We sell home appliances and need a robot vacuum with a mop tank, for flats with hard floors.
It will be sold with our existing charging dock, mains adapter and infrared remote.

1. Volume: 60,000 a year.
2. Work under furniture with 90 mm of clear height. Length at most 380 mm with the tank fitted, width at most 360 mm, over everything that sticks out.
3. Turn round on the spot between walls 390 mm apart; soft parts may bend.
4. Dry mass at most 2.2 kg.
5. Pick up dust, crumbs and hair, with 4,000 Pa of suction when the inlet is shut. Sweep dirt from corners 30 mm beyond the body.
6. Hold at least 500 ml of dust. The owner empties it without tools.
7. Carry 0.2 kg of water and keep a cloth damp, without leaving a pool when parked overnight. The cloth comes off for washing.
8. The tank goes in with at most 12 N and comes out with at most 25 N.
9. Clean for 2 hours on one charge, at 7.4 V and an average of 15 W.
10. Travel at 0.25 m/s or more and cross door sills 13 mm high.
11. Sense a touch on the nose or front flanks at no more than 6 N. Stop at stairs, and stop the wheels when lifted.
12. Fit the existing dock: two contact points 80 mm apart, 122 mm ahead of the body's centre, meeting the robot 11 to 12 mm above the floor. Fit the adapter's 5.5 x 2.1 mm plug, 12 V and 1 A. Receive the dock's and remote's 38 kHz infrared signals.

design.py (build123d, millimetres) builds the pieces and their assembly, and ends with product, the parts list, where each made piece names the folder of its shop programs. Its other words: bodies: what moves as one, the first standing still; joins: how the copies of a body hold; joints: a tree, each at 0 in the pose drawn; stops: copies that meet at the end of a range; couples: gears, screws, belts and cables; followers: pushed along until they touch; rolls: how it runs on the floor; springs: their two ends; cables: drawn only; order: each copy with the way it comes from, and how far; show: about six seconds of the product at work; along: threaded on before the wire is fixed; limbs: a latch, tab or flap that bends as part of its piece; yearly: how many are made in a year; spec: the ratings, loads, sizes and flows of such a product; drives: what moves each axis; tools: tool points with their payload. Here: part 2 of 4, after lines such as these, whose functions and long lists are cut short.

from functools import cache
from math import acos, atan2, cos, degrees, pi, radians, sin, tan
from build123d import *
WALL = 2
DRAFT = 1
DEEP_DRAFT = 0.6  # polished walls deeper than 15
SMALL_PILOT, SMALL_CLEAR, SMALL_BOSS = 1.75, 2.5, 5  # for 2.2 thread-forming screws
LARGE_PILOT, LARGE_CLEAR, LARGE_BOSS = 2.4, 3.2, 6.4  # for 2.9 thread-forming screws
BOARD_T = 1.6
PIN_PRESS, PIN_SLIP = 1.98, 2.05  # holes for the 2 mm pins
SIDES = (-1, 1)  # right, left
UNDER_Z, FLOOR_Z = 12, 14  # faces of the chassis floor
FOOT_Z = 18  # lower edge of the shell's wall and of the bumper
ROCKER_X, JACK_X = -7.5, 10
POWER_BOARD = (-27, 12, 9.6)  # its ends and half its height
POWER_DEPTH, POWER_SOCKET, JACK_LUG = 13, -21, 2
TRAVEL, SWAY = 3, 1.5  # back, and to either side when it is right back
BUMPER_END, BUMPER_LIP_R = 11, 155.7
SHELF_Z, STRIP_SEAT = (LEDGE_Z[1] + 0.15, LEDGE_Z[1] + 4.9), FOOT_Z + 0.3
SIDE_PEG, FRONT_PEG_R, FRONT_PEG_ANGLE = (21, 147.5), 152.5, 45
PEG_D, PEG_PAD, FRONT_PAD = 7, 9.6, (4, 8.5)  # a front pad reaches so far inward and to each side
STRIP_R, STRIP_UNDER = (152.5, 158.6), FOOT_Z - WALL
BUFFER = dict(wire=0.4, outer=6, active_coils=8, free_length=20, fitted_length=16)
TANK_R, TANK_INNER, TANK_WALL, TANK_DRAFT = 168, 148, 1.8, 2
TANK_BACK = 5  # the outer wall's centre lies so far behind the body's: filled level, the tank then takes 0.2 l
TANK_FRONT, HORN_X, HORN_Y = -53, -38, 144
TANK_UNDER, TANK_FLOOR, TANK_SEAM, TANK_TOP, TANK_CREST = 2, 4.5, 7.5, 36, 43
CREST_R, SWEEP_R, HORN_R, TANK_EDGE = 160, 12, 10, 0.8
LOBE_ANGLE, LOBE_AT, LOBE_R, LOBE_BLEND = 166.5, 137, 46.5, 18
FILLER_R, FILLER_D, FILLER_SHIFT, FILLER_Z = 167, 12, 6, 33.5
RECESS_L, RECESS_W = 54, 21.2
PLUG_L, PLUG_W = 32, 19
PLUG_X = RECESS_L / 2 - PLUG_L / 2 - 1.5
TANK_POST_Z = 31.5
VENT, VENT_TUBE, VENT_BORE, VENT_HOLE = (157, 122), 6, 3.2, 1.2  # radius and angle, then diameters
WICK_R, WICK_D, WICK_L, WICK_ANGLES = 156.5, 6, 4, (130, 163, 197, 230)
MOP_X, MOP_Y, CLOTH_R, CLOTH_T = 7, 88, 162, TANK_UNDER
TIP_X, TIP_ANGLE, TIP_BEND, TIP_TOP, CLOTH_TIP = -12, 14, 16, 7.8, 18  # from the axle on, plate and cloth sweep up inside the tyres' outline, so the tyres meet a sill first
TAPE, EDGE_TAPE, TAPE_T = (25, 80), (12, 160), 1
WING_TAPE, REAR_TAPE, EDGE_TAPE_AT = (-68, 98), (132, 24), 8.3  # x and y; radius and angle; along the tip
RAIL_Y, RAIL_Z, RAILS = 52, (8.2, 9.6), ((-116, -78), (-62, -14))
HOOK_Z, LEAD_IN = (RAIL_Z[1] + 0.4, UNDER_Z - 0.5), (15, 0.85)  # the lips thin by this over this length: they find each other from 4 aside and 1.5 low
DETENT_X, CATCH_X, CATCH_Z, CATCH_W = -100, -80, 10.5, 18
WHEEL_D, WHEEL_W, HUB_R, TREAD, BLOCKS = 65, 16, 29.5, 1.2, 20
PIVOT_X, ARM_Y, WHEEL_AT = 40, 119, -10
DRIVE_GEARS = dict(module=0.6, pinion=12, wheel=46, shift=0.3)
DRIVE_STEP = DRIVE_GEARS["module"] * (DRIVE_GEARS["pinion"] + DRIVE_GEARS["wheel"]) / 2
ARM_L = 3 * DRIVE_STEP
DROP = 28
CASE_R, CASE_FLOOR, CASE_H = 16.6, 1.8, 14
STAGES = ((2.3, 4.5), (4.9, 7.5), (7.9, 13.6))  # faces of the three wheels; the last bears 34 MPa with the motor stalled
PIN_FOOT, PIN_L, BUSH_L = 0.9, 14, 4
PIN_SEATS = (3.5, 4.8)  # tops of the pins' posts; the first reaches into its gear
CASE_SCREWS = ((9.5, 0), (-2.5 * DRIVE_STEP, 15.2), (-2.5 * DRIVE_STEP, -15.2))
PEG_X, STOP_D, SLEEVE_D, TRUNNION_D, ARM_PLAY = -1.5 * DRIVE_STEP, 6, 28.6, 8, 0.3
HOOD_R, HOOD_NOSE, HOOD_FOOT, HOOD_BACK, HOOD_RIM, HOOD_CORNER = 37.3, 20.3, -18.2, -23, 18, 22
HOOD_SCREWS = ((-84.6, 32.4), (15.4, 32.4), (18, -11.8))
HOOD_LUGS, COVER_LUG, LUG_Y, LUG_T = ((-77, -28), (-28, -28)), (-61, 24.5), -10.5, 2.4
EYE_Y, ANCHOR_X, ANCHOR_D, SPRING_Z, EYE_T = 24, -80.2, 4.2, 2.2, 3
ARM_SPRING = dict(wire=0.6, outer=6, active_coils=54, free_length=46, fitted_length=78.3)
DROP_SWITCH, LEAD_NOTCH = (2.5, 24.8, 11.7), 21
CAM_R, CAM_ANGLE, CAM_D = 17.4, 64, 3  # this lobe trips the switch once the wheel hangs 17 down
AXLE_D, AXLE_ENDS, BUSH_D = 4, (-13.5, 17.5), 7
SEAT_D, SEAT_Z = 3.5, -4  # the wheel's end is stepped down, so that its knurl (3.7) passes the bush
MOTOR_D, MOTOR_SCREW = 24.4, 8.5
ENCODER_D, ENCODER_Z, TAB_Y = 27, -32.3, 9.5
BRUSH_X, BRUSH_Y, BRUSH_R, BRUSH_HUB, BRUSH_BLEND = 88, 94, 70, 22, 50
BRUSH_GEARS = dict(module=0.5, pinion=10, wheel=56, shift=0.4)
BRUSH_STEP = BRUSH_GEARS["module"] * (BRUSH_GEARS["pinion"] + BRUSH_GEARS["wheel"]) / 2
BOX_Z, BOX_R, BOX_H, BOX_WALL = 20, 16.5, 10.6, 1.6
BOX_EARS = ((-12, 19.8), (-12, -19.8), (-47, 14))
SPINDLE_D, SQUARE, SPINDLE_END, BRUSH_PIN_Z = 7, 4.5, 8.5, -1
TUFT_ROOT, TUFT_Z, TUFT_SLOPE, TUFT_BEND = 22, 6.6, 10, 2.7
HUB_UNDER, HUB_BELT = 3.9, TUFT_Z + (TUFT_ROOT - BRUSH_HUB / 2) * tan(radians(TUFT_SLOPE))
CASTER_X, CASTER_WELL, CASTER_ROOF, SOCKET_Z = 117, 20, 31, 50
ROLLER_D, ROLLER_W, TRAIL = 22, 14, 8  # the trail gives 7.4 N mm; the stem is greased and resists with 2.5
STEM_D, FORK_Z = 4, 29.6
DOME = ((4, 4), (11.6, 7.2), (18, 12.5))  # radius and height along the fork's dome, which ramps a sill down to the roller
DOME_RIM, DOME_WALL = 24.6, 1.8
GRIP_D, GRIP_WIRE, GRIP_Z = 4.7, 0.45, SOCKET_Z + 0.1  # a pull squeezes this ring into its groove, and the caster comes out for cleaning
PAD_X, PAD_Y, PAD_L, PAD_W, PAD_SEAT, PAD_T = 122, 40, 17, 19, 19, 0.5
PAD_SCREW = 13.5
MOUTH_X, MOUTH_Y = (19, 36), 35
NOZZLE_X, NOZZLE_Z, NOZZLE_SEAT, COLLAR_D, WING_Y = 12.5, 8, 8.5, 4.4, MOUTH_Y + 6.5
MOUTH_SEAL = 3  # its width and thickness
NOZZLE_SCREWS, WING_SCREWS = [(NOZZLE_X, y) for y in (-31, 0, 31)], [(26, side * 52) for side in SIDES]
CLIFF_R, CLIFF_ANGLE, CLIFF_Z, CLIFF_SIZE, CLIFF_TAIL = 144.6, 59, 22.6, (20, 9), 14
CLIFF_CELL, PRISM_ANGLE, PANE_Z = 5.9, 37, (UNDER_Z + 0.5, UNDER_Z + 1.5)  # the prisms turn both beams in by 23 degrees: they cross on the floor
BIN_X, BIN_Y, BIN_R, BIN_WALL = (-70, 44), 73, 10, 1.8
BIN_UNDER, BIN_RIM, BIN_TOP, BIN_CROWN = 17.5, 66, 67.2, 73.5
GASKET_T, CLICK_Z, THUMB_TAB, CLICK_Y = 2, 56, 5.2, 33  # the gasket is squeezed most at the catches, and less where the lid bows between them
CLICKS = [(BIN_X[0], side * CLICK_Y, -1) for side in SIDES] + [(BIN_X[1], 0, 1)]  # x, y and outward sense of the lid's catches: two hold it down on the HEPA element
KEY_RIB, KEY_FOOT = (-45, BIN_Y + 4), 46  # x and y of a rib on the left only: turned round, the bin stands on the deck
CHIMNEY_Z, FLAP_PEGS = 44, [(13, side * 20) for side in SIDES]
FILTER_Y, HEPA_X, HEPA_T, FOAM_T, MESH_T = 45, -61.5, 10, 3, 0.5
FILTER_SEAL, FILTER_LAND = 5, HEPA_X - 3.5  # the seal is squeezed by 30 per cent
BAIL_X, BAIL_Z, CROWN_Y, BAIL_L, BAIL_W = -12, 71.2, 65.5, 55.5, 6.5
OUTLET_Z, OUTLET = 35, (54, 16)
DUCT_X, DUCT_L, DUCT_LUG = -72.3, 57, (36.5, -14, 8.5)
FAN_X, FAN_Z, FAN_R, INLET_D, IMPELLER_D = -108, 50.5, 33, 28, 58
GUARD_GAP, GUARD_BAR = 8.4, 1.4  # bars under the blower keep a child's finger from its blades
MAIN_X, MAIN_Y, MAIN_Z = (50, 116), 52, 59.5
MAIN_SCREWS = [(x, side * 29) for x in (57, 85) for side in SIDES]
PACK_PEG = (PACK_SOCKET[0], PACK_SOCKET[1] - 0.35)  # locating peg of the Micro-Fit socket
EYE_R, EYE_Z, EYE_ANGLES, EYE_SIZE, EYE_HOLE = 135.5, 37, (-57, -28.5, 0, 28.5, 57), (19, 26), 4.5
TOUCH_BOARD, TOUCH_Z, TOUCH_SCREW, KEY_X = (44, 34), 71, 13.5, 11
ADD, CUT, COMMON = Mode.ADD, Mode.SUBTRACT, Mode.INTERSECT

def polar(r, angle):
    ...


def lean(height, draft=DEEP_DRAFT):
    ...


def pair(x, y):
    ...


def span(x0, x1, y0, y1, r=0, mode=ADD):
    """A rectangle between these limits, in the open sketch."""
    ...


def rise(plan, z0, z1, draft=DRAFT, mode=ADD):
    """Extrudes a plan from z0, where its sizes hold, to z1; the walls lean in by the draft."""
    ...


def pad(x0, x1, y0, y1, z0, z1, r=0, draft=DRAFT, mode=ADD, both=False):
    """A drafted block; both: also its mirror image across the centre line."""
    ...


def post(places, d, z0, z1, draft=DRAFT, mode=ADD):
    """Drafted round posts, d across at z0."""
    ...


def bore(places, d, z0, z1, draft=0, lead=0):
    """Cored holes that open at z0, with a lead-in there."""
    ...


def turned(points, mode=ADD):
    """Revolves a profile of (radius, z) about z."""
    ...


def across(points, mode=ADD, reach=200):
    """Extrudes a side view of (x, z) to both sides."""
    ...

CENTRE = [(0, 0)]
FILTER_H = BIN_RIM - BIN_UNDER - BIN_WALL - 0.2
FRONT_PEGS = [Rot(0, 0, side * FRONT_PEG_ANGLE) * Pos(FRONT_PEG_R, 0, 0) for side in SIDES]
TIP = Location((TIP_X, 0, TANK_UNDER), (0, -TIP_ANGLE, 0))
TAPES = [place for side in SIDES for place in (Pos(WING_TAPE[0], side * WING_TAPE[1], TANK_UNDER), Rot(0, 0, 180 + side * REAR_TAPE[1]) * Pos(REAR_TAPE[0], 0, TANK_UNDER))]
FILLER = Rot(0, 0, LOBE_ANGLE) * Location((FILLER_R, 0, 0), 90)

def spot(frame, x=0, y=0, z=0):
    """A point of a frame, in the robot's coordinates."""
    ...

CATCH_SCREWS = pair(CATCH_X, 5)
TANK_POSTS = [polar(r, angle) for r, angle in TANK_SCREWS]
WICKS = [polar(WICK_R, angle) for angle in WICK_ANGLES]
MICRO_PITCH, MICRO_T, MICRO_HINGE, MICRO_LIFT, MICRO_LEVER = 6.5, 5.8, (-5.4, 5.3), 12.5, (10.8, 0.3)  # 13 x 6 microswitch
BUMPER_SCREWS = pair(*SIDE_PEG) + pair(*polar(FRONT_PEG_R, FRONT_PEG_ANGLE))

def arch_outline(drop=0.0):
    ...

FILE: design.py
@cache
def make_bumper_strip():
    with BuildPart() as strip:
        turned([(STRIP_R[0], STRIP_UNDER), (STRIP_R[1] - 2, STRIP_UNDER), (STRIP_R[1], FOOT_Z - 0.7), (STRIP_R[1], FOOT_Z), (STRIP_R[0], FOOT_Z)])
        split(bisect_by=Plane.YZ.offset(BUMPER_END + TRAVEL + 0.5))
        with BuildSketch() as pads:
            x, y = SIDE_PEG
            for side in SIDES:
                span(x - PEG_PAD / 2, x + PEG_PAD / 2, side * (y - PEG_PAD / 2), side * (y + 6), 2)
            with Locations(*FRONT_PEGS):
                span(-FRONT_PAD[0], 3.7, -FRONT_PAD[1], FRONT_PAD[1], 1.5)
        rise(pads.sketch, STRIP_UNDER, FOOT_Z, 0)
        post(BUMPER_SCREWS, PEG_D, FOOT_Z, SHELF_Z[0], 0)
        bore(BUMPER_SCREWS, 4.6, STRIP_UNDER, STRIP_SEAT)
        bore(BUMPER_SCREWS, SMALL_CLEAR, STRIP_UNDER, SHELF_Z[0])
    return strip.part


# ---------------------------------------------------------------- tank

def tank_outline(inset=0.0):
    """The tank's rim with the filler's lobe."""
    far, near = TANK_R + LOBE_BLEND, LOBE_R + LOBE_BLEND
    spread = degrees(acos((far ** 2 + LOBE_AT ** 2 - near ** 2) / (2 * far * LOBE_AT)))
    lobe, blends = Vector(polar(LOBE_AT, LOBE_ANGLE)), [Vector(polar(far, LOBE_ANGLE + side * spread)) for side in SIDES]
    on_rim, on_lobe = [b * ((TANK_R - inset) / far) for b in blends], [lobe + (b - lobe) * ((LOBE_R - inset) / near) for b in blends]
    with BuildSketch() as plan:
        with BuildLine():
            ThreePointArc(on_rim[0], (TANK_R - inset, 0), on_rim[1])
            ThreePointArc(on_lobe[0], polar(LOBE_AT + LOBE_R - inset, LOBE_ANGLE), on_lobe[1])
            for side, a, b in zip(SIDES, on_rim, on_lobe):
                RadiusArc(a, b, -side * (LOBE_BLEND + inset))
        make_face()
    return Pos(-TANK_BACK, 0, 0) * plan.sketch


def chamber_plan(inset=0.0):
    with BuildSketch() as plan:
        add(tank_outline(inset))
        span(HORN_X - inset, 200, -200, 200, mode=CUT)
        span(TANK_FRONT - inset, 200, -HORN_Y - inset, HORN_Y + inset, mode=CUT)
        Circle(TANK_INNER + inset, mode=CUT)
        fillet([v for v in plan.vertices() if v.X > HORN_X - 5 and abs(v.Y) > HORN_Y + 10], HORN_R - inset)
    return plan.sketch


def mop_plan(r, front, inset=0.0):
    with BuildSketch() as plan:
        Circle(r)
        span(TANK_FRONT - inset, 200, -200, 200, mode=CUT)
        span(-100, front, -MOP_Y + inset, MOP_Y - inset, 6)
    return plan.sketch


def tank_body(inset=0.0):
    """The tank's top as a solid: flat at the rim, swept up toward the robot."""
    with BuildPart() as body:
        rise(chamber_plan(inset), TANK_SEAM, TANK_CREST - inset, TANK_DRAFT)
        with BuildSketch(Plane.XZ) as sky:
            with Locations((CREST_R, TANK_TOP + SWEEP_R)):
                Circle(SWEEP_R + inset)
            span(CREST_R, 200, TANK_TOP - inset, TANK_TOP + SWEEP_R)
        revolve(sky.sketch, Axis.Z, mode=CUT)
        extrude(arch_outline(0.8 + inset), amount=-200, mode=COMMON)
    return body.part


def recess_plan(grow=0.0):
    with BuildSketch() as plan:
        with Locations(FILLER):
            SlotOverall(RECESS_L + 2 * grow, RECESS_W + 2 * grow)
    return plan.sketch


@cache
def make_tank_top():
    filler, vent = [tuple(spot(FILLER, FILLER_SHIFT)[:2])], [polar(*VENT)]
    with BuildPart() as room:
        add(tank_body(TANK_WALL))
        rise(recess_plan(TANK_WALL), TANK_CREST, FILLER_Z - TANK_WALL, mode=CUT)
        post(TANK_POSTS, 9, TANK_CREST, TANK_POST_Z, mode=CUT)
        post(filler, FILLER_D + 3.2, FILLER_Z, FILLER_Z - 4.5, mode=CUT)
        post(vent, VENT_TUBE, TANK_CREST, TANK_SEAM, DEEP_DRAFT, CUT)
    with BuildPart() as chamfered:  # what the chamfer takes off the outer edge
        foot = TANK_TOP - TANK_EDGE - 0.5
        post(CENTRE, 400, foot, TANK_TOP + 0.5, 0)
        rise(tank_outline(lean(foot - TANK_SEAM, TANK_DRAFT) - 0.5), foot, TANK_TOP + 0.5, 45, CUT)
    with BuildPart() as top:
        add(tank_body())
        add(chamfered.part, mode=CUT)
        add(room.part, mode=CUT)
        rise(recess_plan(), TANK_CREST, FILLER_Z, mode=CUT)
        bore(filler, FILLER_D, FILLER_Z, FILLER_Z - 5, lead=0.5)
        bore(vent, VENT_BORE, TANK_CREST, TANK_SEAM + 1.4, DEEP_DRAFT)
        bore(vent, VENT_HOLE, TANK_SEAM, TANK_SEAM + 1.4)
        bore(TANK_POSTS, 5.8, TANK_CREST, TANK_POST_Z + TANK_WALL, DRAFT)
        bore(TANK_POSTS, SMALL_CLEAR, TANK_POST_Z, TANK_TOP)
    return top.part


HOOKS = [(x1 - 26, x1 + 1.5) for x0, x1 in RAILS]


def hook_window(x0, x1):
    """The room under a hook's lip, which thins toward the front."""
    with BuildPart() as window:
        pad(x0 - 0.3, x1 + 0.3, RAIL_Y - 0.1, RAIL_Y + 3.5, TANK_UNDER, HOOK_Z[1], both=True)
        across([(x0 - 1, HOOK_Z[0]), (x1 - LEAD_IN[0], HOOK_Z[0]), (x1 + 1, HOOK_Z[0] + LEAD_IN[1]), (x1 + 1, UNDER_Z), (x0 - 1, UNDER_Z)], CUT)
    return window.part


def swept_up(z, mode=ADD):
    """All that lies above a level of the mop plate, which bends up into its tip."""
    rest = z - TANK_UNDER
    knee = TIP_X - rest * tan(radians(TIP_ANGLE / 2))
    with BuildSketch(Plane.XZ) as section:
        Polygon((-200, z), (knee, z), (knee + 40, z + 40 * tan(radians(TIP_ANGLE))), (knee + 40, 30), (-200, 30), align=None)
        fillet([v for v in section.vertices() if abs(v.X - knee) < 0.01], TIP_BEND - rest)
    extrude(section.sketch, amount=200, both=True, mode=mode)


@cache
def make_tank_base():
    with BuildPart() as base:
        with BuildSketch() as plate:
            add(mop_plan(CLOTH_R, MOP_X))
            add(chamber_plan())
        rise(plate.sketch, TANK_UNDER, TIP_TOP, 0)
        swept_up(TANK_UNDER, COMMON)
        swept_up(TANK_FLOOR, CUT)
        for places, (length, width) in ((TAPES, TAPE), ([TIP * Pos(EDGE_TAPE_AT, 0, 0)], EDGE_TAPE)):
            with Locations(*places):
                pad(-length / 2 - 0.5, length / 2 + 0.5, -width / 2 - 0.5, width / 2 + 0.5, -0.1, TAPE_T, draft=TIP_ANGLE + 2, mode=CUT)
        for inner, outer, foot, top in ((3.4, 0, TANK_FLOOR, TANK_SEAM), (3.2, 2, TANK_SEAM, TANK_SEAM + 1.5)):  # weld ledge and its locating tongue
            with BuildSketch() as ring:
                add(chamber_plan(outer))
                add(chamber_plan(inner), mode=CUT)
            rise(ring.sketch, foot, top)
        post(TANK_POSTS, 5.2, TANK_FLOOR, TANK_POST_Z, DEEP_DRAFT)
        bore(TANK_POSTS, SMALL_PILOT, TANK_POST_Z, TANK_POST_Z - 6.5, lead=0.3)
        bore(TANK_POSTS, 2.6, TANK_UNDER, TANK_POST_Z - 8, DEEP_DRAFT)
        post(WICKS, WICK_D + 2.4, TANK_FLOOR, TANK_UNDER + WICK_L, 0)
        bore(WICKS, WICK_D - 0.4, TANK_UNDER, TANK_UNDER + WICK_L, lead=0.4)
        for x0, x1 in HOOKS:
            with BuildSketch() as hooks:  # their front ends flare
                Polygon((x0, RAIL_Y + 0.3), (x1 - 6, RAIL_Y + 0.3), (x1, RAIL_Y + 3.8), (x1, RAIL_Y + 5.4), (x0, RAIL_Y + 5.4), align=None)
                mirror(about=Plane.XZ)
            rise(hooks.sketch, TANK_FLOOR, HOOK_Z[1], DEEP_DRAFT)
            add(hook_window(x0, x1), mode=CUT)
        with BuildSketch(Plane.XZ) as ramp:
            with Locations((DETENT_X, TANK_FLOOR)):
                Polygon((-4.25, 0), (5.45, 0), (5.1, 3.3), (0.4, 5.5), (-0.4, 5.5), align=None)
        with Locations(*pair(0, 3)):
            add(Solid.extrude(ramp.sketch.face().moved(Pos(0, -1)), (0, 2, 0)))
    return base.part


@cache
def make_fill_plug():
    with BuildPart() as plug:
        with BuildSketch() as cap:
            Rectangle(PLUG_L, PLUG_W)
            fillet(cap.vertices().group_by(Axis.X)[-1], 8.5)
            fillet(cap.vertices().group_by(Axis.X)[0], 2.5)
        rise(cap.sketch, 0, 3.6, 2)
        fillet(plug.faces().sort_by(Axis.Z)[-1].edges(), 1.2)
        pad(-PLUG_L / 2 - 2, -PLUG_L / 2 + 1, -4.5, 4.5, 1.2, 2.6, 0.8, 0)  # finger tab
        spigot = [(FILLER_SHIFT - PLUG_X, 0)]
        post(spigot, FILLER_D + 0.6, 0, -4, 0)
        post(spigot, FILLER_D + 0.6, -4, -5, 35)
        bore(spigot, FILLER_D - 4, -5, 0, 2)
    return plug.part


@cache
def make_tank_latch():
    tip = DETENT_X - 2.1
    with BuildPart() as latch:
        pad(tip - 1.2, CATCH_X + 3.5, -CATCH_W / 2, CATCH_W / 2, CATCH_Z, UNDER_Z, 1.5, 0)
        with BuildSketch(Plane.XZ) as nose:
            with Locations((tip, 0)):
                Polygon((-0.8, CATCH_Z), (-0.7, 8.9), (-0.25, 8.5), (0.25, 8.5), (0.7, 8.9), (0.8, CATCH_Z), align=None)
        extrude(nose.sketch, amount=6, both=True)
        bore(CATCH_SCREWS, SMALL_CLEAR, CATCH_Z, UNDER_Z)
    return latch.part


def cloth_plan(front):
    with BuildSketch() as plan:
        add(mop_plan(CLOTH_R, front, 1))
        fillet([v for v in plan.vertices() if abs(v.X - TANK_FRONT + 1) < 0.01], 4)
    return plan.sketch


@cache
def make_mop_cloth():
    with BuildPart() as cloth:
        extrude(cloth_plan(MOP_X), amount=TIP_TOP)
        swept_up(0, COMMON)
        swept_up(CLOTH_T, CUT)
        with Locations(TIP):  # the front edge is square to the ply
            pad(CLOTH_TIP - 10, 40, -100, 100, -5, 5, draft=0, mode=CUT)
            pad(CLOTH_TIP - 14, CLOTH_TIP, 1 - MOP_Y, MOP_Y - 1, -CLOTH_T, 0, 6, 0)
    return cloth.part


@cache
def make_disc(d, t, hole=0):
    with BuildPart() as disc:
        post(CENTRE, d, 0, t, 0)
        if hole:
            bore(CENTRE, hole, 0, t)
    return disc.part


@cache
def make_sheet(length, width, t, r=1.0, window=None):
    with BuildPart() as sheet:
        with BuildSketch() as plan:
            RectangleRounded(length, width, r)
            if window:
                RectangleRounded(*window, mode=CUT)
        extrude(plan.sketch, amount=t)
    return sheet.part


def make_wick():
    return make_disc(WICK_D, WICK_L)


def make_hook_tape():
    return make_sheet(*TAPE, TAPE_T)


def make_edge_tape():
    return make_sheet(*EDGE_TAPE, TAPE_T)


# ---------------------------------------------------------------- gears

BACKLASH, PINION_TIP, PINION_W, SHAFT_D = 0.12, 0.85, 4, 2


def teeth(gears, which):
    """An involute outline, 20 degrees. A pinion has a tooth on +x, a wheel a gap."""
    m, z = gears["module"], gears[which]
    shift = gears["shift"] if which == "pinion" else -gears["shift"]
    angle = radians(20)
    base, root = m * z / 2 * cos(angle), m * (z / 2 - 1.25 + shift)
    tip = m * (z / 2 + shift + (PINION_TIP if which == "pinion" else 1))
    involute = lambda a: tan(a) - a
    thick = (pi / 2 + 2 * shift * tan(angle)) / z - BACKLASH / 2 / (m * z)
    half = lambda r: degrees(thick + involute(angle) - involute(acos(min(base / r, 1))))
    start = max(base, root)
    flank = (start, start + (tip - start) * 0.45, tip)
    edges = []
    for k in range(z):
        at, following = ((k + j + (which == "wheel") / 2) * 360 / z for j in (0, 1))
        for side in SIDES:
            edges.append(Edge.make_three_point_arc(*[polar(r, at + side * half(r)) for r in flank]))
            if start > root:
                edges.append(Edge.make_line(polar(root, at + side * half(start)), polar(start, at + side * half(start))))
        edges.append(Edge.make_line(polar(tip, at - half(tip)), polar(tip, at + half(tip))))
        edges.append(Edge.make_line(polar(root, at + half(start)), polar(root, following - half(start))))
    with BuildSketch() as outline:
        make_face(edges)
    return outline.sketch


def web(outer, inner, z0, z1):
    """Thins a wheel between its rim and its hub."""
    with BuildSketch() as ring:
        Circle(outer)
        Circle(inner, mode=CUT)
    rise(ring.sketch, z0, z1, 0, CUT)


@cache
def make_drive_pinion():
    with BuildPart() as pinion:
        rise(teeth(DRIVE_GEARS, "pinion"), 0, PINION_W, 0)
        bore(CENTRE, SHAFT_D, 0, PINION_W)
    return pinion.part


@cache
def make_step_gear(stage):
    (foot, step), top = STAGES[stage], STAGES[stage + 1][1] + 0.2
    with BuildPart() as gear:
        rise(teeth(DRIVE_GEARS, "wheel"), foot, step, 0)
        rise(teeth(DRIVE_GEARS, "pinion"), step, top, 0)
        thrust = PIN_SEATS[stage] + 0.1
        if thrust > foot + 0.1:
            bore(CENTRE, 4.9, foot, thrust)
        bore(CENTRE, 2.1, thrust - 0.01, top, lead=0.25)
    return gear.part


def make_first_drive_gear():
    return make_step_gear(0)


def make_second_drive_gear():
    return make_step_gear(1)


@cache
def make_drive_output_gear():
    foot, top = STAGES[2]
    with BuildPart() as gear:
        rise(teeth(DRIVE_GEARS, "wheel"), foot, top, 0)
        post(CENTRE, 6, foot, BUSH_L + 0.2)
        web(11, 3.9, foot, top - WALL)
        bore(CENTRE, AXLE_D - 0.12, top, foot, lead=0.3)
        bore(CENTRE, AXLE_D + 0.1, BUSH_L + 0.2, foot)
    return gear.part


@cache
def make_brush_pinion():
    with BuildPart() as pinion:
        rise(teeth(BRUSH_GEARS, "pinion"), 0, PINION_W, 0)
        bore(CENTRE, SHAFT_D, 0, PINION_W)
    return pinion.part


@cache
def make_brush_step_gear():
    with BuildPart() as gear:
        rise(teeth(BRUSH_GEARS, "pinion"), 0, 4, 0)
        rise(teeth(BRUSH_GEARS, "wheel"), 4, 6.5, 0)
        web(11.6, 4, 4, 5)
        bore(CENTRE, 2.1, 6.5, 0, lead=0.25)
    return gear.part


@cache
def make_brush_output_gear():
    end = SPINDLE_END - BOX_Z
    with BuildPart() as gear:  # the square drives the hub, so its screw carries no torque
        rise(teeth(BRUSH_GEARS, "wheel"), 2.4, 5.4, 0)
        web(11.6, 5, 2.4, 3.6)
        post(CENTRE, SPINDLE_D + 2.4, 2.4, BOX_WALL + 0.1, 0)
        post(CENTRE, SPINDLE_D, BOX_WALL + 0.1, -6, DEEP_DRAFT)
        pad(-SQUARE / 2, SQUARE / 2, -SQUARE / 2, SQUARE / 2, -6, end, 0.5, DEEP_DRAFT)
        bore(CENTRE, 3, 5.4, -3.5, DEEP_DRAFT, 0.3)
        bore(CENTRE, SMALL_PILOT, end, -3.5, lead=0.3)
    return gear.part


# ---------------------------------------------------------------- wheel module but for the tyre

GEAR_PINS = [(-k * DRIVE_STEP, 0) for k in (1, 2)]
AXLE = [(-ARM_L, 0)]


def case_plan(r):
    with BuildSketch() as plan:
        with Locations((-ARM_L / 2, 0)):
            SlotCenterToCenter(ARM_L, 2 * r)
    return plan.sketch


@cache
def make_right_gear_case():
    with BuildPart() as case:
        rise(case_plan(CASE_R), 0, CASE_H, DEEP_DRAFT)
        rise(case_plan(CASE_R - 1.7), CASE_H, CASE_FLOOR, DEEP_DRAFT, CUT)
        post(CASE_SCREWS[1:], SMALL_BOSS + 0.2, 0, CASE_H)
        post(CASE_SCREWS[:1], SMALL_BOSS + 0.2, CASE_FLOOR, CASE_H)
        bore(CASE_SCREWS, SMALL_PILOT + 0.1, CASE_H, CASE_FLOOR, DEEP_DRAFT, 0.3)
        post(CENTRE, SLEEVE_D, 0, -8, DEEP_DRAFT)  # the arm swings on this sleeve round the motor
        bore(CENTRE, MOTOR_D + 0.6, -8, 0, DEEP_DRAFT, 0.4)
        bore(CENTRE, 6.1, 0, CASE_FLOOR)
        bore(pair(0, MOTOR_SCREW), 2.2, 0, CASE_FLOOR)
        for pin, seat in zip(GEAR_PINS, PIN_SEATS):  # each pin is shut in between a blind hole here and one in the cover
            post([pin], 4.5, CASE_FLOOR, seat)
            bore([pin], PIN_PRESS, seat, PIN_FOOT, lead=0.2)
        post(AXLE, BUSH_D + 3.6, CASE_FLOOR, BUSH_L, 0)
        bore(AXLE, BUSH_D - 0.06, 0, BUSH_L, lead=0.3)
        with BuildSketch() as eye:  # an open hook for the spring
            Polygon((-6, CASE_R - 1), (10.6, 12), (6, EYE_Y + 3), (0, EYE_Y + 3), (0, EYE_Y - 4), align=None)
            with Locations(Location((2.8, EYE_Y), 30)):
                Circle(1.1, mode=CUT)
                span(0, 8, -0.7, 0.7, mode=CUT)
        rise(eye.sketch, 0, EYE_T, 0)
        post([polar(CAM_R, CAM_ANGLE)], CAM_D + 0.2, EYE_T, CASE_H, DEEP_DRAFT)
    return case.part


@cache
def make_gear_cover():
    top = CASE_H + CASE_FLOOR
    with BuildPart() as cover:
        with BuildSketch() as plan:
            add(case_plan(CASE_R - 0.2))
            with Locations(*CASE_SCREWS[1:]):
                Circle(2.8)
        rise(plan.sketch, CASE_H, top, 0)
        with BuildSketch() as spigot:  # locates it in the case's nose
            Circle(CASE_R - 1.85)
            Circle(CASE_R - 3, mode=CUT)
            span(-30, 0, -30, 30, mode=CUT)
            span(0, 30, -6, 6, mode=CUT)
        rise(spigot.sketch, CASE_H, CASE_H - 1.5, 0)
        post(GEAR_PINS[:1], 4.8, CASE_H, STAGES[1][1] + 0.4)
        post(AXLE, BUSH_D + 3.6, top, HOOD_RIM - 0.3, 0)
        post(CENTRE, TRUNNION_D + 3, top, HOOD_RIM - 0.2, 0)
        post(CENTRE, TRUNNION_D, top, HOOD_RIM + WALL, 0)
        bore(CENTRE, TRUNNION_D - 3.4, HOOD_RIM + WALL, top, DRAFT)
        post([(PEG_X, 0)], STOP_D, top, HOOD_RIM + WALL, 0)
        bore([(PEG_X, 0)], STOP_D - 3.4, HOOD_RIM + WALL, top, DRAFT)
        post(GEAR_PINS, 4.8, top, top + 0.6, 0)
        for pin, mouth in zip(GEAR_PINS, (STAGES[1][1] + 0.4, CASE_H)):
            bore([pin], PIN_SLIP, mouth, PIN_FOOT + PIN_L + 0.2, lead=0.2)
        bore(AXLE, BUSH_D - 0.06, HOOD_RIM - 0.3, CASE_H, lead=0.3)
        bore(CASE_SCREWS, SMALL_CLEAR, CASE_H, top)
    return cover.part


def hood_plan(inset=0.0, foot=HOOD_FOOT):
    with BuildSketch() as plan:
        span(-ARM_L - HOOD_R + inset, HOOD_NOSE - inset, foot, HOOD_R - inset)
        fillet(plan.vertices().group_by(Axis.Y)[-1], HOOD_CORNER - inset)
    return plan.sketch


def lug(x, z0, z, y=LUG_Y, width=9):
    """A level foot that reaches from z0 past a screw at z; its slot opens the way the mould draws."""
    way = 1 if z > z0 else -1
    pad(x - width / 2, x + width / 2, y, y + LUG_T, z0, z + way * 3.6, draft=DEEP_DRAFT)
    with BuildSketch(Plane.XZ.offset(-y - LUG_T / 2)) as slot:
        with Locations((x, z + way * 3)):
            SlotCenterToCenter(6, LARGE_CLEAR if width > 8 else SMALL_CLEAR, rotation=90)
    extrude(slot.sketch, amount=LUG_T, both=True, mode=CUT)


@cache
def make_right_wheel_housing():
    inside = HOOD_BACK + WALL
    with BuildPart() as housing:
        rise(hood_plan(), HOOD_BACK, inside, 0)
        with BuildSketch() as wall:
            add(hood_plan())
            add(hood_plan(2.3, -30), mode=CUT)
        rise(wall.sketch, inside, HOOD_RIM, DEEP_DRAFT)
        post(HOOD_SCREWS, 6.6, HOOD_BACK, HOOD_RIM, DEEP_DRAFT)
        bore(HOOD_SCREWS, SMALL_PILOT, HOOD_RIM, HOOD_RIM - 7, lead=0.3)
        bore(HOOD_SCREWS, 3.4, HOOD_BACK, HOOD_RIM - 8.5, DEEP_DRAFT)
        post(CENTRE, SLEEVE_D + 4.2, inside, -0.2, DEEP_DRAFT)  # bearing tube; it also shuts the motor off from the dust
        bore(CENTRE, SLEEVE_D + ARM_PLAY, -0.2, HOOD_BACK, DEEP_DRAFT, 0.4)
        for x, z in HOOD_LUGS:
            lug(x, HOOD_BACK, z)
        post([(ANCHOR_X, EYE_Y)], ANCHOR_D, inside, HOOD_RIM - 0.3, DEEP_DRAFT)  # the spring's hook drops over this post onto its web, and the cover keeps it there
        pad(ANCHOR_X - 6, ANCHOR_X, EYE_Y - 0.9, EYE_Y + 0.9, inside, SPRING_Z - 0.5, draft=DEEP_DRAFT)
        pad(HOOD_NOSE - 6, HOOD_NOSE + 2, LEAD_NOTCH - 1.5, LEAD_NOTCH + 1.5, HOOD_RIM, DROP_SWITCH[2] - 1.5, mode=CUT)  # the drop switch's lead is laid in here
        pad(HOOD_NOSE - 4, HOOD_NOSE + 2, HOOD_FOOT - 1, HOOD_FOOT + 2, HOOD_RIM, HOOD_RIM - 3, mode=CUT)  # clears the floor's ramp
    return housing.part


@cache
def make_right_housing_cover():
    outside = HOOD_RIM + WALL
    x, y, z = DROP_SWITCH
    seat, pin, screw = z + MICRO_T / 2, [(x + MICRO_PITCH / 2, y)], [(x - MICRO_PITCH / 2, y)]
    short = degrees((ARM_PLAY / 2 - 0.02) / -PEG_X)  # the slot has play at its sides, and its ends are the stops
    with BuildPart() as cover:
        with BuildSketch() as plan:
            add(hood_plan(0.4))
            Polygon((5, HOOD_FOOT), (HOOD_NOSE, HOOD_FOOT), (HOOD_NOSE, HOOD_FOOT + 4.8), align=None, mode=CUT)  # clears the floor's ramp and the bumper's strip
            with Locations(*HOOD_SCREWS):
                Circle(2.9)
            Circle((TRUNNION_D + ARM_PLAY) / 2, mode=CUT)
            SlotArc(Edge.make_three_point_arc(*[polar(-PEG_X, 180 + a) for a in (short, DROP / 2, DROP - short)]), STOP_D + ARM_PLAY, mode=CUT)
            with Locations(*HOOD_SCREWS):
                Circle(SMALL_CLEAR / 2, mode=CUT)
        rise(plan.sketch, HOOD_RIM, outside, 0)
        with BuildSketch() as spigot:  # locates it in the housing, and so lines up the arm's two bearings
            add(hood_plan(2.05))
            add(hood_plan(3.25, -30), mode=CUT)
            with Locations(*HOOD_SCREWS):
                Circle(4.4, mode=CUT)
            span(0, 30, -30, -10, mode=CUT)
        rise(spigot.sketch, HOOD_RIM, HOOD_RIM - 1.5, 0)
        post(pin, 3.6, HOOD_RIM, seat)
        post(pin, 1.9, seat, seat - 3, 0)
        post(screw, 4.4, HOOD_RIM, seat)
        bore(screw, 1.5, seat, outside, lead=0.2)
        lug(COVER_LUG[0], outside, COVER_LUG[1])
    return cover.part


def mirrored(part):
    with BuildPart() as twin:
        add(part.mirror(Plane.XY))
    return twin.part


@cache
def make_left_gear_case():
    return mirrored(make_right_gear_case())


@cache
def make_left_wheel_housing():
    return mirrored(make_right_wheel_housing())


@cache
def make_left_housing_cover():
    return mirrored(make_right_housing_cover())


AXLE_R = AXLE_D / 2 - 0.02
AXLE_PROFILE = [(0, AXLE_ENDS[0]), (SEAT_D / 2 - 0.3, AXLE_ENDS[0]), (SEAT_D / 2, AXLE_ENDS[0] + 0.5), (SEAT_D / 2, SEAT_Z - 0.6), (AXLE_R, SEAT_Z),
                (AXLE_R, AXLE_ENDS[1] - 0.5), (AXLE_R - 0.3, AXLE_ENDS[1]), (0, AXLE_ENDS[1])]
AXLE_KNURLS = ((AXLE_ENDS[0] + 0.7, SEAT_Z - 1), (STAGES[2][0], STAGES[2][1] - 0.4))  # under the wheel, and under the gear, where it passes no bush


@cache
def make_axle():
    with BuildPart() as axle:
        turned(AXLE_PROFILE)
    return axle.part


def rim(mode):
    for end in SIDES:
        post(CENTRE, 2 * HUB_R, 0, end * WHEEL_W / 2, mode=mode)


@cache
def make_wheel_hub():
    with BuildPart() as hub:
        rim(ADD)
        for end in SIDES:
            bore(CENTRE, 2 * HUB_R - 3.4, end * WHEEL_W / 2, end * WALL / 2, DRAFT)
            with PolarLocations(0, 6):
                pad(2.6, HUB_R - 1, -0.7, 0.7, end * WALL / 2, end * 5)
        post(CENTRE, 8, 0, -WHEEL_AT - 0.2)
        post(CENTRE, 8, 0, -WHEEL_W / 2)
        bore(CENTRE, AXLE_D - 0.08, -WHEEL_AT - 0.2, SEAT_Z - WHEEL_AT - 0.7, lead=0.3)
        bore(CENTRE, SEAT_D - 0.06, SEAT_Z - WHEEL_AT, -3)
        bore(CENTRE, SEAT_D + 0.8, -WHEEL_W / 2, -3, DRAFT)
    return hub.part


@cache
def make_tyre():
    r, pitch = WHEEL_D / 2, 360 / BLOCKS

    def sectors(share, middle):
        """Each flank runs the way that its quarter of the mould draws."""
        with BuildSketch() as plan:
            for k in range(BLOCKS):
                flanks = [(Vector(polar(r, a)), Vector(polar(2.6, 90 * round(a / 90)))) for a in ((k + middle + side * share / 2) * pitch for side in SIDES)]
                (a, pull_a), (b, pull_b) = flanks
                Polygon(a - pull_a, a + pull_a, b + pull_b, b - pull_b, align=None)
            Circle(r, mode=COMMON)
        return plan.sketch

    with BuildPart() as tyre:
        post(CENTRE, WHEEL_D - 2 * TREAD, -WHEEL_W / 2, WHEEL_W / 2, 0)
        rise(sectors(0.2, 0), -WHEEL_W / 2, WHEEL_W / 2, 0)  # cross bars, and three rows of blocks between them
        for row in (-1, 0, 1):
            rise(sectors(0.56, 0.5), row * 5.6 - 2, row * 5.6 + 2, 0)
        rim(CUT)
    return tyre.part


def make_coil(spring):
    return make_disc(spring["outer"], spring["fitted_length"], spring["outer"] - 2 * spring["wire"])


def make_arm_spring():
    return make_coil(ARM_SPRING)


def make_bumper_spring():
    return make_coil(BUFFER)


# ---------------------------------------------------------------- side brushes

def box_plan(r, ears=0):
    with BuildSketch() as plan:
        with Locations((-BRUSH_STEP, 0)):
            SlotCenterToCenter(2 * BRUSH_STEP, 2 * r)
        if ears:
            with Locations(*BOX_EARS):
                Circle(ears)
    return plan.sketch


@cache
def make_brush_case():
    pin = [(-BRUSH_STEP, 0)]
    with BuildPart() as case:
        rise(box_plan(BOX_R), BOX_H, 0)
        rise(box_plan(BOX_R, 4.4), BOX_H, BOX_H - WALL, 0)
        rise(box_plan(BOX_R - BOX_WALL), BOX_H, BOX_WALL, mode=CUT)
        post(CENTRE, 10.2, 0, -5)
        bore(CENTRE, SPINDLE_D + 0.2, BOX_WALL, -5, DEEP_DRAFT, 0.3)
        post(pin, 4.4, BOX_WALL, 2.1, 0)
        post(pin, 4.6, 0, BRUSH_PIN_Z - 1.2, 0)
        bore(pin, PIN_PRESS, 2.1, BRUSH_PIN_Z, lead=0.2)
        bore(BOX_EARS, LARGE_CLEAR, BOX_H, 0)
    return case.part


@cache
def make_brush_case_lid():
    top, pin, motor = BOX_H + 1.8, [(-BRUSH_STEP, 0)], -2 * BRUSH_STEP
    with BuildPart() as lid:
        rise(box_plan(BOX_R, 4.4), BOX_H, top, 0)
        with BuildSketch() as spigot:
            add(box_plan(BOX_R - BOX_WALL - 0.15))
            add(box_plan(BOX_R - BOX_WALL - 1.25), mode=CUT)
        rise(spigot.sketch, BOX_H, BOX_H - 1.2, 0)
        post(CENTRE, 4, BOX_H, 5.6)
        post(CENTRE, 2.8, 5.6, 2.8, 0)  # upper journal of the output gear
        post(pin, 4.6, BOX_H, 8.9, 0)
        bore(pin, PIN_SLIP, 8.9, BRUSH_PIN_Z + 12.2, lead=0.3)
        bore([(motor, 0)], 6.1, top, BOX_H)
        bore(pair(motor, MOTOR_SCREW), 2.2, top, BOX_H)
        bore(BOX_EARS, LARGE_CLEAR, top, BOX_H)
    return lid.part


TUFTS = [Rot(0, 0, a) * Location((TUFT_ROOT, 0, TUFT_Z), (0, 90 + TUFT_SLOPE, 0)) for a in (0, 120, 240)]


@cache
def make_tuft(bend=TUFT_BEND):
    with BuildPart() as tuft:
        sections = []
        for share, lift in ((0, 0), (0.2, 0), (0.6, bend / 3), (1, bend)):
            with BuildSketch(Plane((-lift, 0, share * (BRUSH_R - TUFT_ROOT)))) as section:
                Ellipse(0.9, 1.7 + 1.1 * share)
            sections.append(section.sketch)
        loft(sections, ruled=True)
    return tuft.part


@cache
def make_brush_hub():
    with BuildPart() as hub:
        with BuildSketch(Plane.XZ) as dome:
            with BuildLine():
                ThreePointArc((4.6, HUB_UNDER), (8.2, 5.2), (BRUSH_HUB / 2, HUB_BELT))
                Polyline((BRUSH_HUB / 2, HUB_BELT), (BRUSH_HUB / 2 - 0.2, 12), (8.8, 12), (8.4, 8.2), (5, 7), (4.8, 14), (0, 14), (0, HUB_UNDER), (4.6, HUB_UNDER))
            make_face()
        revolve(dome.sketch, Axis.Z)
        with Locations(*TUFTS):  # arms
            pad(-1.7, 1.7, -2.7, 2.7, -13.2, 8, 1.2, 0)
            add(make_tuft(), mode=CUT)
        pad(-SQUARE / 2 - 0.05, SQUARE / 2 + 0.05, -SQUARE / 2 - 0.05, SQUARE / 2 + 0.05, 14, SPINDLE_END, 0.4, DEEP_DRAFT, CUT)
        bore(CENTRE, 4.6, HUB_UNDER, 6.5)
        bore(CENTRE, SMALL_CLEAR, HUB_UNDER, SPINDLE_END)
    return hub.part


def make_felt_washer():
    return make_disc(14, 1, SPINDLE_D + 0.2)


# ---------------------------------------------------------------- caster, nozzle, contacts and cliff hoods

ROLLER_Z = ROLLER_D / 2


def dome(inset=0.0, mode=ADD):
    (r0, z0), (r1, z1), (r2, z2) = DOME
    foot, belt, rim = (r0, z0 + inset), (r2 - inset, z2 + 0.4 * inset), (r2 - inset + lean(DOME_RIM - z2, DRAFT), DOME_RIM)
    with BuildSketch(Plane.XZ) as profile:
        with BuildLine():
            ThreePointArc(foot, (r1 - 0.5 * inset, z1 + 0.9 * inset), belt)
            Polyline(belt, rim, (0, DOME_RIM), (0, foot[1]), foot)
        make_face()
    revolve(profile.sketch, Axis.Z, mode=mode)

def roller_room(grow=0.0, mode=ADD):
    """The roller's pocket in the dome, open below and behind."""
    half = ROLLER_W / 2 + 0.2 + grow
    pad(-30, ROLLER_D / 2 - TRAIL + 0.6 + grow, -half, half, DOME_RIM - WALL + grow, 0, draft=-DEEP_DRAFT, mode=mode)


@cache
def make_caster_fork():
    with BuildPart() as hollow:
        dome(DOME_WALL)
        roller_room(WALL + 0.4, CUT)
    with BuildPart() as fork:
        dome()
        add(hollow.part, mode=CUT)
        post(CENTRE, 8.4, DOME_RIM - WALL, FORK_Z)
        roller_room(mode=CUT)
        bore(CENTRE, STEM_D - 0.1, FORK_Z, DOME_RIM - WALL, lead=0.3)
        with Locations(Location((-TRAIL, 0, ROLLER_Z), (90, 0, 0))):
            bore(CENTRE, 2.44, -20, 20)
            bore(CENTRE, 4.4, ROLLER_PIN[3][1], 20)
    return fork.part


@cache
def make_caster_roller():
    r, half = ROLLER_D / 2, ROLLER_W / 2
    with BuildPart() as roller:
        with BuildSketch(Plane.XZ) as profile:
            with BuildLine():
                ThreePointArc((r - 1.6, -half), (r, 0), (r - 1.6, half))
                Polyline((r - 1.6, half), (r - 3, half), (r - 3.1, 1), (3.2, 1), (3.1, half), (1.35, half), (1.35, -half), (3.1, -half), (3.2, -1), (r - 3.1, -1), (r - 3, -half), (r - 1.6, -half))
            make_face()
        revolve(profile.sketch, Axis.Z)
    return roller.part


ROLLER_PIN = [(0, -9.8), (1, -9.8), (1.25, -9.3), (1.25, 9.55), (2, 9.55), (2, 10.35), (0, 10.35)]  # knurled under its head


@cache
def make_roller_pin():
    with BuildPart() as pin:
        turned(ROLLER_PIN)
    return pin.part


STEM_GROOVE, GROOVE_D = (GRIP_Z - 0.35, GRIP_Z + 0.35), 3.2
STEM = [(0, 23), (1.7, 23), (STEM_D / 2, 23.5), (STEM_D / 2, FORK_Z), (3.1, FORK_Z), (3.1, CASTER_ROOF - 0.1), (STEM_D / 2, CASTER_ROOF - 0.1), (STEM_D / 2, SOCKET_Z + 2), (1.6, SOCKET_Z + 3), (0, SOCKET_Z + 3)]


@cache
def make_caster_stem():
    with BuildPart() as stem:
        turned(STEM)
        turned([(GROOVE_D / 2, STEM_GROOVE[0]), (3, STEM_GROOVE[0]), (3, STEM_GROOVE[1]), (GROOVE_D / 2, STEM_GROOVE[1])], CUT)
    return stem.part


def nozzle_plan():
    with BuildSketch() as plan:
        half = [(NOZZLE_X - 3.7, 39), (33, 65), (39.5, 65), (39.5, 60), (NOZZLE_X + 3.7, 37.6)]
        Polygon(*half, *[(x, -y) for x, y in reversed(half)], align=None)
        fillet([v for v in plan.vertices() if v.X > 30], 2)
    return plan.sketch


@cache
def make_nozzle_frame():
    with BuildPart() as frame:
        rise(nozzle_plan(), NOZZLE_Z, NOZZLE_Z + 2.2, 0)
        with BuildSketch() as wings:
            add(nozzle_plan())
            span(0, 50, -WING_Y, WING_Y, mode=CUT)
        rise(wings.sketch, NOZZLE_Z + 2.2, UNDER_Z, 0)
        across([(31, NOZZLE_Z), (39.5, NOZZLE_Z), (39.5, NOZZLE_Z + 2.2)], CUT)  # the tips ride over a sill
        post(NOZZLE_SCREWS, COLLAR_D, NOZZLE_Z + 2.2, UNDER_Z, 0)  # the screws clamp on these, and the lip is squeezed by a tenth
        bore(NOZZLE_SCREWS + WING_SCREWS, 4.6, NOZZLE_Z, NOZZLE_SEAT)
        bore(NOZZLE_SCREWS + WING_SCREWS, SMALL_CLEAR, NOZZLE_Z, UNDER_Z)
    return frame.part


LIP_BLADE = ((NOZZLE_X + 4.2, UNDER_Z - 1), (28, 1.6))  # its middle line


@cache
def make_nozzle_lip():
    (x0, z0), (x1, z1) = LIP_BLADE
    with BuildPart() as lip:
        with BuildSketch(Plane.XZ) as section:
            Polygon((NOZZLE_X - 3.5, z0 - 1), (x0 - 0.2, z0 - 1), (x1 - 0.4, z1 - 0.4), (x1 + 0.4, z1 + 0.4), (x0 + 0.4, UNDER_Z), (NOZZLE_X - 3.5, UNDER_Z), align=None)
        extrude(section.sketch, amount=MOUTH_Y + 2, both=True)
        for side in SIDES:  # cheeks that close the mouth's ends
            with BuildSketch(Plane.XZ.offset(side * (MOUTH_Y + 1.25))) as cheek:
                Polygon((x0, z0), (x1, z1), (MOUTH_X[1] + 5, 8), (MOUTH_X[1] + 5, UNDER_Z), (x0, UNDER_Z), align=None)
            extrude(cheek.sketch, amount=0.75, both=True)
        bore(NOZZLE_SCREWS, COLLAR_D, z0 - 1, UNDER_Z)
    return lip.part


PAD_DEPTH, PAD_BEND, PAD_FLANGE = 7.4, 0.5, 17
PAD_TAPER = ((PAD_L / 2, PAD_W / 2 + 1), (3, PAD_FLANGE))


@cache
def make_charging_contact():
    """A top-hat strip: the pad lies on z = 0, and its flanges are screwed down inside."""
    with BuildPart() as contact:
        with BuildSketch(Plane.YZ) as section:
            w, t = PAD_W / 2, PAD_T
            half = [(w, 0), (w, PAD_DEPTH), (PAD_FLANGE, PAD_DEPTH), (PAD_FLANGE, PAD_DEPTH + t), (w - t, PAD_DEPTH + t), (w - t, t)]
            Polygon(*[(-y, z) for y, z in reversed(half[:3])], *half, *[(-y, z) for y, z in reversed(half[3:])], align=None)
            for y, z, r in ((w, 0, PAD_BEND + t), (w - t, t, PAD_BEND), (w, PAD_DEPTH, PAD_BEND), (w - t, PAD_DEPTH + t, PAD_BEND + t)):
                fillet([v for v in section.vertices() if abs(abs(v.X) - y) + abs(v.Y - z) < 0.01], r)
        extrude(section.sketch, amount=PAD_L / 2, both=True)
        with BuildSketch() as plan:  # the flanges taper
            Polygon(*[(end * x, end * side * y) for end in SIDES for side in SIDES for x, y in PAD_TAPER[::side]], align=None)
        rise(plan.sketch, 0, 10, 0, COMMON)
        bore(pair(0, PAD_SCREW), SMALL_CLEAR, 0, 10)
    return contact.part


@cache
def make_cliff_hood():
    x, y = CLIFF_SIZE[0] / 2, CLIFF_SIZE[1] / 2
    with BuildPart() as hood:
        pad(-x, x, -y, y, CLIFF_Z, PANE_Z[1], 2)
        with BuildSketch() as tail:
            span(x - 1, CLIFF_TAIL + 3, -3, 3, 1.5)
        rise(tail.sketch, CLIFF_Z, CLIFF_Z - 1.5, 0)
        for side in SIDES:  # one cell for the emitter, one for the receiver
            pad(side * 0.6, side * (x - 1.2), -y + 1.2, y - 1.2, CLIFF_Z, UNDER_Z, 0.8, mode=CUT)
        bore([(CLIFF_TAIL, 0)], SMALL_CLEAR, CLIFF_Z, CLIFF_Z - 2)
    return hood.part


@cache
def make_cliff_window():
    """Shuts the hood against dust, with a prism in each cell."""
    x, y = CLIFF_SIZE[0] / 2 - 0.15, CLIFF_SIZE[1] / 2 - 0.15
    thick, thin, foot = CLIFF_CELL - 2.3, CLIFF_CELL + 2.3, PANE_Z[1]
    with BuildPart() as prisms:
        for side in SIDES:
            pad(side * thick, side * thin, -y + 1.3, y - 1.3, foot, CLIFF_Z)
        across([(-thin, foot), (0, foot + thin * tan(radians(PRISM_ANGLE))), (thin, foot)], COMMON, y)
    with BuildPart() as pane:
        pad(-x, x, -y, y, *PANE_Z, 1.9, 0)
        add(prisms.part)
    return pane.part


# ---------------------------------------------------------------- bin and air way

def bin_plan(inset=0.0):
    with BuildSketch() as plan:
        span(BIN_X[0] + inset, BIN_X[1] - inset, -BIN_Y + inset, BIN_Y - inset, BIN_R - inset)
    return plan.sketch


def mouth_plan(grow=0.0):
    with BuildSketch() as plan:
        span(MOUTH_X[0] - grow, MOUTH_X[1] + grow, -MOUTH_Y - grow, MOUTH_Y + grow, 3 + grow)
    return plan.sketch


def outlet_outline():
    with BuildSketch(Plane.YZ.offset(BIN_X[0] + 3)) as outline:
        with Locations((0, OUTLET_Z)):
            RectangleRounded(*OUTLET, 3)
    return outline.sketch


@cache
def make_bin():
    floor, front = BIN_UNDER + BIN_WALL, HEPA_X + HEPA_T + FOAM_T + MESH_T + WALL
    with BuildPart() as box:
        rise(bin_plan(), BIN_RIM, BIN_UNDER, DEEP_DRAFT)
        chamfer(box.edges().group_by(Axis.Z)[0], 1.5)  # leads it past the duct's seal
        pad(KEY_RIB[0] - 1, KEY_RIB[0] + 1, BIN_Y - 1, KEY_RIB[1], BIN_RIM, KEY_FOOT, draft=DEEP_DRAFT)
        rise(bin_plan(BIN_WALL), BIN_RIM, floor, DEEP_DRAFT, CUT)
        rise(mouth_plan(BIN_WALL), floor, CHIMNEY_Z, DEEP_DRAFT)  # the inlet rises above the dust
        rise(mouth_plan(), BIN_UNDER, CHIMNEY_Z, DEEP_DRAFT, CUT)
        for x, y in FLAP_PEGS:
            pad(x - 2.2, MOUTH_X[0] - 0.5, y - 1.9, y + 1.9, floor, CHIMNEY_Z, draft=DEEP_DRAFT)
        post(FLAP_PEGS, 3.2, CHIMNEY_Z, CHIMNEY_Z + 1, 0)
        post(FLAP_PEGS, 3.64, CHIMNEY_Z + 1, CHIMNEY_Z + 2.5, 20)
        with BuildSketch() as guides:  # the filters slide down between these
            for side in SIDES:
                span(BIN_X[0] + 1.2, front + 2.2, side * (FILTER_Y + 0.1), side * (FILTER_Y + 2.3))
                span(front, front + 2.2, side * (FILTER_Y - 4), side * (FILTER_Y + 1))
                span(HEPA_X + HEPA_T + 0.2, HEPA_X + HEPA_T + 2.4, side * (FILTER_Y - 3), side * (FILTER_Y + 1))
                span(BIN_X[0] + 1.2, FILTER_LAND - 0.2, side * (FILTER_Y - 4.4), side * (FILTER_Y - 1.6))
        rise(guides.sketch, floor, BIN_RIM, DEEP_DRAFT)
        pad(HEPA_X + HEPA_T, HEPA_X + HEPA_T + 1, FILTER_Y - 2.2, FILTER_Y - 1.2, floor, BIN_RIM - 3, draft=0, both=True)  # upright beads clamp the element's frame and its seal evenly
        pad(FILTER_LAND - 1, FILTER_LAND, FILTER_Y - 3.7, FILTER_Y - 2.3, floor, BIN_RIM, draft=0, both=True)
        pad(FILTER_LAND - 2, FILTER_LAND, -FILTER_Y + 3, FILTER_Y - 3, floor, floor + 3, draft=0)
        extrude(outlet_outline(), amount=-5, mode=CUT)
        for x, y, way in CLICKS:
            with BuildSketch(Plane.XZ.offset(-y)) as catch:
                Polygon((x - way * 0.5, CLICK_Z), (x + way, CLICK_Z), (x + way, CLICK_Z + 0.6), (x - way * 0.5, CLICK_Z + 3.6), align=None)
            extrude(catch.sketch, amount=4, both=True)
    return box.part


def crown_plan(inset=0.0):
    with BuildSketch() as plan:
        span(-40 + inset, 35.5 - inset, -CROWN_Y + inset, CROWN_Y - inset, 6 - inset)
        span(20 - inset, 60, -16 - inset, 16 + inset, 5 + inset, CUT)  # room for a finger under the handle
    return plan.sketch


@cache
def make_bin_lid():
    top = BIN_TOP + BIN_WALL
    with BuildPart() as lid:
        rise(bin_plan(), BIN_TOP, top, 0)
        rise(crown_plan(), top, BIN_CROWN)
        rise(crown_plan(BIN_WALL), BIN_TOP, BIN_CROWN - BIN_WALL, mode=CUT)
        with BuildSketch() as spigot:
            add(bin_plan(BIN_WALL + 0.15))
            add(bin_plan(BIN_WALL + 1.35), mode=CUT)
            span(-100, HEPA_X + 22, -FILTER_Y - 3, FILTER_Y + 3, mode=CUT)
        rise(spigot.sketch, BIN_TOP, BIN_TOP - 3, 0)
        pad(HEPA_X + HEPA_T + 0.3, HEPA_X + HEPA_T + FOAM_T + MESH_T + WALL, 0.5 - FILTER_Y, FILTER_Y - 0.5, BIN_TOP, BIN_RIM, draft=0)  # holds the pad and its frame down
        pad(BAIL_X - 2.2, BAIL_X + 2.2, CROWN_Y - 6.5, CROWN_Y - 1, BIN_CROWN - 1, top - 0.2, both=True)
        for side in SIDES:
            with Locations(Location((BAIL_X, side * CROWN_Y, BAIL_Z), (side * 90, 0, 0))):
                bore(CENTRE, PIN_PRESS, -1, 5.4)
        for x, y, way in CLICKS:  # loops that click under the bin's catches
            with Locations((x, y)):
                pad(-way, way * 1.7, 5, 8, BIN_TOP, top, draft=0, both=True)
                pad(way * 0.15, way * 1.7, 5, 8, BIN_TOP, CLICK_Z - 2.6, draft=DEEP_DRAFT, both=True)
                pad(way * 0.27, way * 1.58, -6, 6, CLICK_Z - 2.6, CLICK_Z - 0.05, draft=0)
        pad(BIN_X[1] + 0.5, BIN_X[1] + THUMB_TAB, -5, 5, CLICK_Z - 2.6, CLICK_Z - 1, 1, 0)  # a thumb lifts the front loop off by this tab, with 3 N; the lid then unhooks at the rear
    return lid.part


@cache
def make_bin_gasket():
    """Seals the rim, and the top of the HEPA element and its clean side."""
    with BuildPart() as gasket:
        with BuildSketch() as opening:
            add(bin_plan(BIN_WALL + 0.15))
            span(-100, HEPA_X + HEPA_T, -FILTER_Y - 2.5, FILTER_Y + 2.5, mode=CUT)
        with BuildSketch() as plan:
            add(bin_plan())
            add(opening.sketch, mode=CUT)
        extrude(plan.sketch, amount=GASKET_T)
    return gasket.part


@cache
def make_bin_handle():
    inner, half = CROWN_Y + 0.3, 2
    with BuildPart() as bail:
        with BuildSketch() as plan:
            span(-30, BAIL_L, -inner - BAIL_W, inner + BAIL_W, 10)
            span(-40, BAIL_L - BAIL_W - 1, -inner, inner, 6, CUT)
            span(-50, 0, -90, 90, mode=CUT)
        extrude(plan.sketch, amount=half, both=True)
        with Locations(*[Location((0, side * inner, 0), (-side * 90, 0, 0)) for side in SIDES]):
            post(CENTRE, 2 * half, 0, BAIL_W, 0)
            bore(CENTRE, 2.15, 0, BAIL_W)
    return bail.part


@cache
def make_bin_flap():
    with BuildPart() as flap:
        pad(FLAP_PEGS[0][0] - 5, MOUTH_X[1] + 1.5, -MOUTH_Y - 1.5, MOUTH_Y + 1.5, CHIMNEY_Z, CHIMNEY_Z + 1, 2, 0)
        bore(FLAP_PEGS, 3, CHIMNEY_Z, CHIMNEY_Z + 1)  # stretched over the pegs
    return flap.part


@cache
def make_filter_frame():
    with BuildPart() as frame:
        with BuildSketch() as plan:
            RectangleRounded(2 * FILTER_Y - 0.2, FILTER_H, 1)
            with GridLocations(20.5, 21, 4, 2):
                RectangleRounded(18, 18.5, 1.5, mode=CUT)
        extrude(plan.sketch, amount=WALL)
    return frame.part


def make_filter_mesh():
    return make_sheet(2 * FILTER_Y - 1, FILTER_H - 1, MESH_T)


def make_filter_pad():
    return make_sheet(2 * FILTER_Y - 6, FILTER_H, FOAM_T)


def make_filter_seal():
    return make_sheet(2 * FILTER_Y, FILTER_H, FILTER_SEAL, 1, (2 * FILTER_Y - 10, FILTER_H - 10, 2))


def make_mouth_seal():
    length, width = MOUTH_X[1] - MOUTH_X[0], 2 * MOUTH_Y
    return make_sheet(length + 2 * MOUTH_SEAL, width + 2 * MOUTH_SEAL, MOUTH_SEAL, 3 + MOUTH_SEAL, (length, width, 3))


def make_duct_seal():
    return make_sheet(OUTLET[0] + 12, OUTLET[1] + 12, 4, 6, (*OUTLET, 3))


def make_inlet_seal():
    return make_disc(INLET_D + 10, 3, INLET_D)


def make_battery_pad():
    return make_sheet(20, 28, 2, 2)


DUCT_TOP = 11
INLET = Location((0, 0, DUCT_X - FAN_X), (-90, 0, 0))


def inlet_plan():
    with BuildSketch() as plan:
        Circle(INLET_D / 2)
        with GridLocations(GUARD_GAP + GUARD_BAR, 1, 2, 1):
            Rectangle(GUARD_BAR, INLET_D, mode=CUT)
    return plan.sketch


def duct_body(inset=0.0, start=0.0):
    with BuildPart() as body:
        sections = []
        for z, width, less in ((start, 31, 0), (DUCT_L - inset, 22, lean(DUCT_L))):
            with BuildSketch(Plane.XY.offset(z)) as section:
                RectangleRounded(2 * (width - inset), 2 * (DUCT_TOP - inset - less), 4 - inset)
            sections.append(section.sketch)
        loft(sections, ruled=True)
    return body.part


@cache
def make_duct():
    with BuildPart() as duct:
        pad(-41.5, 41.5, FLOOR_Z - OUTLET_Z + 0.1, 15, 0, WALL, 1, 0)
        add(duct_body(start=WALL))
        add(duct_body(1.8), mode=CUT)
        extrude(INLET * inlet_plan(), amount=20, mode=CUT)
        for side in SIDES:
            lug(side * DUCT_LUG[0], WALL, DUCT_LUG[2], DUCT_LUG[1], 8)
    return duct.part


# ---------------------------------------------------------------- bare boards

BOARDS = {  # outline (x0, x1, y0, y1, corner radius) and holes (x, y, d)
    "main": ((*MAIN_X, -MAIN_Y, MAIN_Y, 3), [(x, y, SMALL_CLEAR) for x, y in MAIN_SCREWS] + [(*PACK_PEG, 3)]),
    "touch": ((-TOUCH_BOARD[0] / 2, TOUCH_BOARD[0] / 2, -TOUCH_BOARD[1] / 2, TOUCH_BOARD[1] / 2, 2), [(x, y, SMALL_CLEAR) for x, y in pair(0, TOUCH_SCREW)]),
    "power": ((*POWER_BOARD[:2], -POWER_BOARD[2], POWER_BOARD[2], 1), [(-ROCKER_X - x, 0, 3) for x in (0, 5)] + [(x, y, 2.2) for x, y in pair(-JACK_X, JACK_LUG)]),
    "encoder": ((-ENCODER_D / 2, ENCODER_D / 2, -ENCODER_D / 2, ENCODER_D / 2, ENCODER_D / 2), [(0, 0, 3)] + [(x, y, 1.6) for x, y in pair(0, TAB_Y)]),
    "cliff": ((-CLIFF_SIZE[0] / 2, CLIFF_TAIL + 3.2, -CLIFF_SIZE[1] / 2 - 0.5, CLIFF_SIZE[1] / 2 + 0.5, 1), [(CLIFF_TAIL, 0, SMALL_CLEAR)]),
    "infrared": ((-3.5, EYE_SIZE[0] - 3.5, -EYE_SIZE[1] / 2, EYE_SIZE[1] / 2, 1), [(0, -EYE_HOLE, SMALL_CLEAR), (0, EYE_HOLE, 2.1)]),
}


@cache
def make_board(kind):
    (x0, x1, y0, y1, r), holes = BOARDS[kind]
    with BuildPart() as board:
        with BuildSketch() as plan:
            if 2 * r >= x1 - x0:
                Circle(r)
            else:
                span(x0, x1, y0, y1, r)
            for x, y, d in holes:
                with Locations((x, y)):
                    Circle(d / 2, mode=CUT)
        extrude(plan.sketch, amount=BOARD_T)
    return board.part


def make_main_board():
    return make_board("main")


def make_touch_board():
    return make_board("touch")


def make_power_board():
    return make_board("power")


def make_encoder_board():
    return make_board("encoder")


def make_cliff_board():
    return make_board("cliff")


def make_infrared_board():
    return make_board("infrared")


# ---------------------------------------------------------------- bought parts

SCREW_HEADS = {1.9: (3.6, 1.58), 2: (4, 1.6), 2.2: (4.2, 1.83), 2.9: (5.5, 2.41)}


@cache
def make_screw(d, length):
    across, high = SCREW_HEADS[d]
    point = (0.75, 0.24) if d == 2 else (0.1 * d, 0.8 * d)
    with BuildPart() as screw:
        turned([(0, -length), (point[0], -length), (d / 2, point[1] - length), (d / 2, 0), (across / 2, 0), (across / 2, 0.55 * high), (across / 3, high), (0, high)])
        with PolarLocations(0, 2, angular_range=180):
            pad(-0.5 * d, 0.5 * d, -0.12 * d, 0.12 * d, high, 0.45 * high, draft=0, mode=CUT)
    return screw.part


@cache
def make_dowel(d, length):
    with BuildPart() as dowel:
        post(CENTRE, d, 0, length, 0)
        chamfer(dowel.edges().filter_by(GeomType.CIRCLE), d / 10)
    return dowel.part


@cache
def make_clip():
    with BuildPart() as clip:
        Torus((GRIP_D - GRIP_WIRE) / 2, GRIP_WIRE / 2)
        pad(0, 4, -1, 1, -1, 1, draft=0, mode=CUT)
    return clip.part
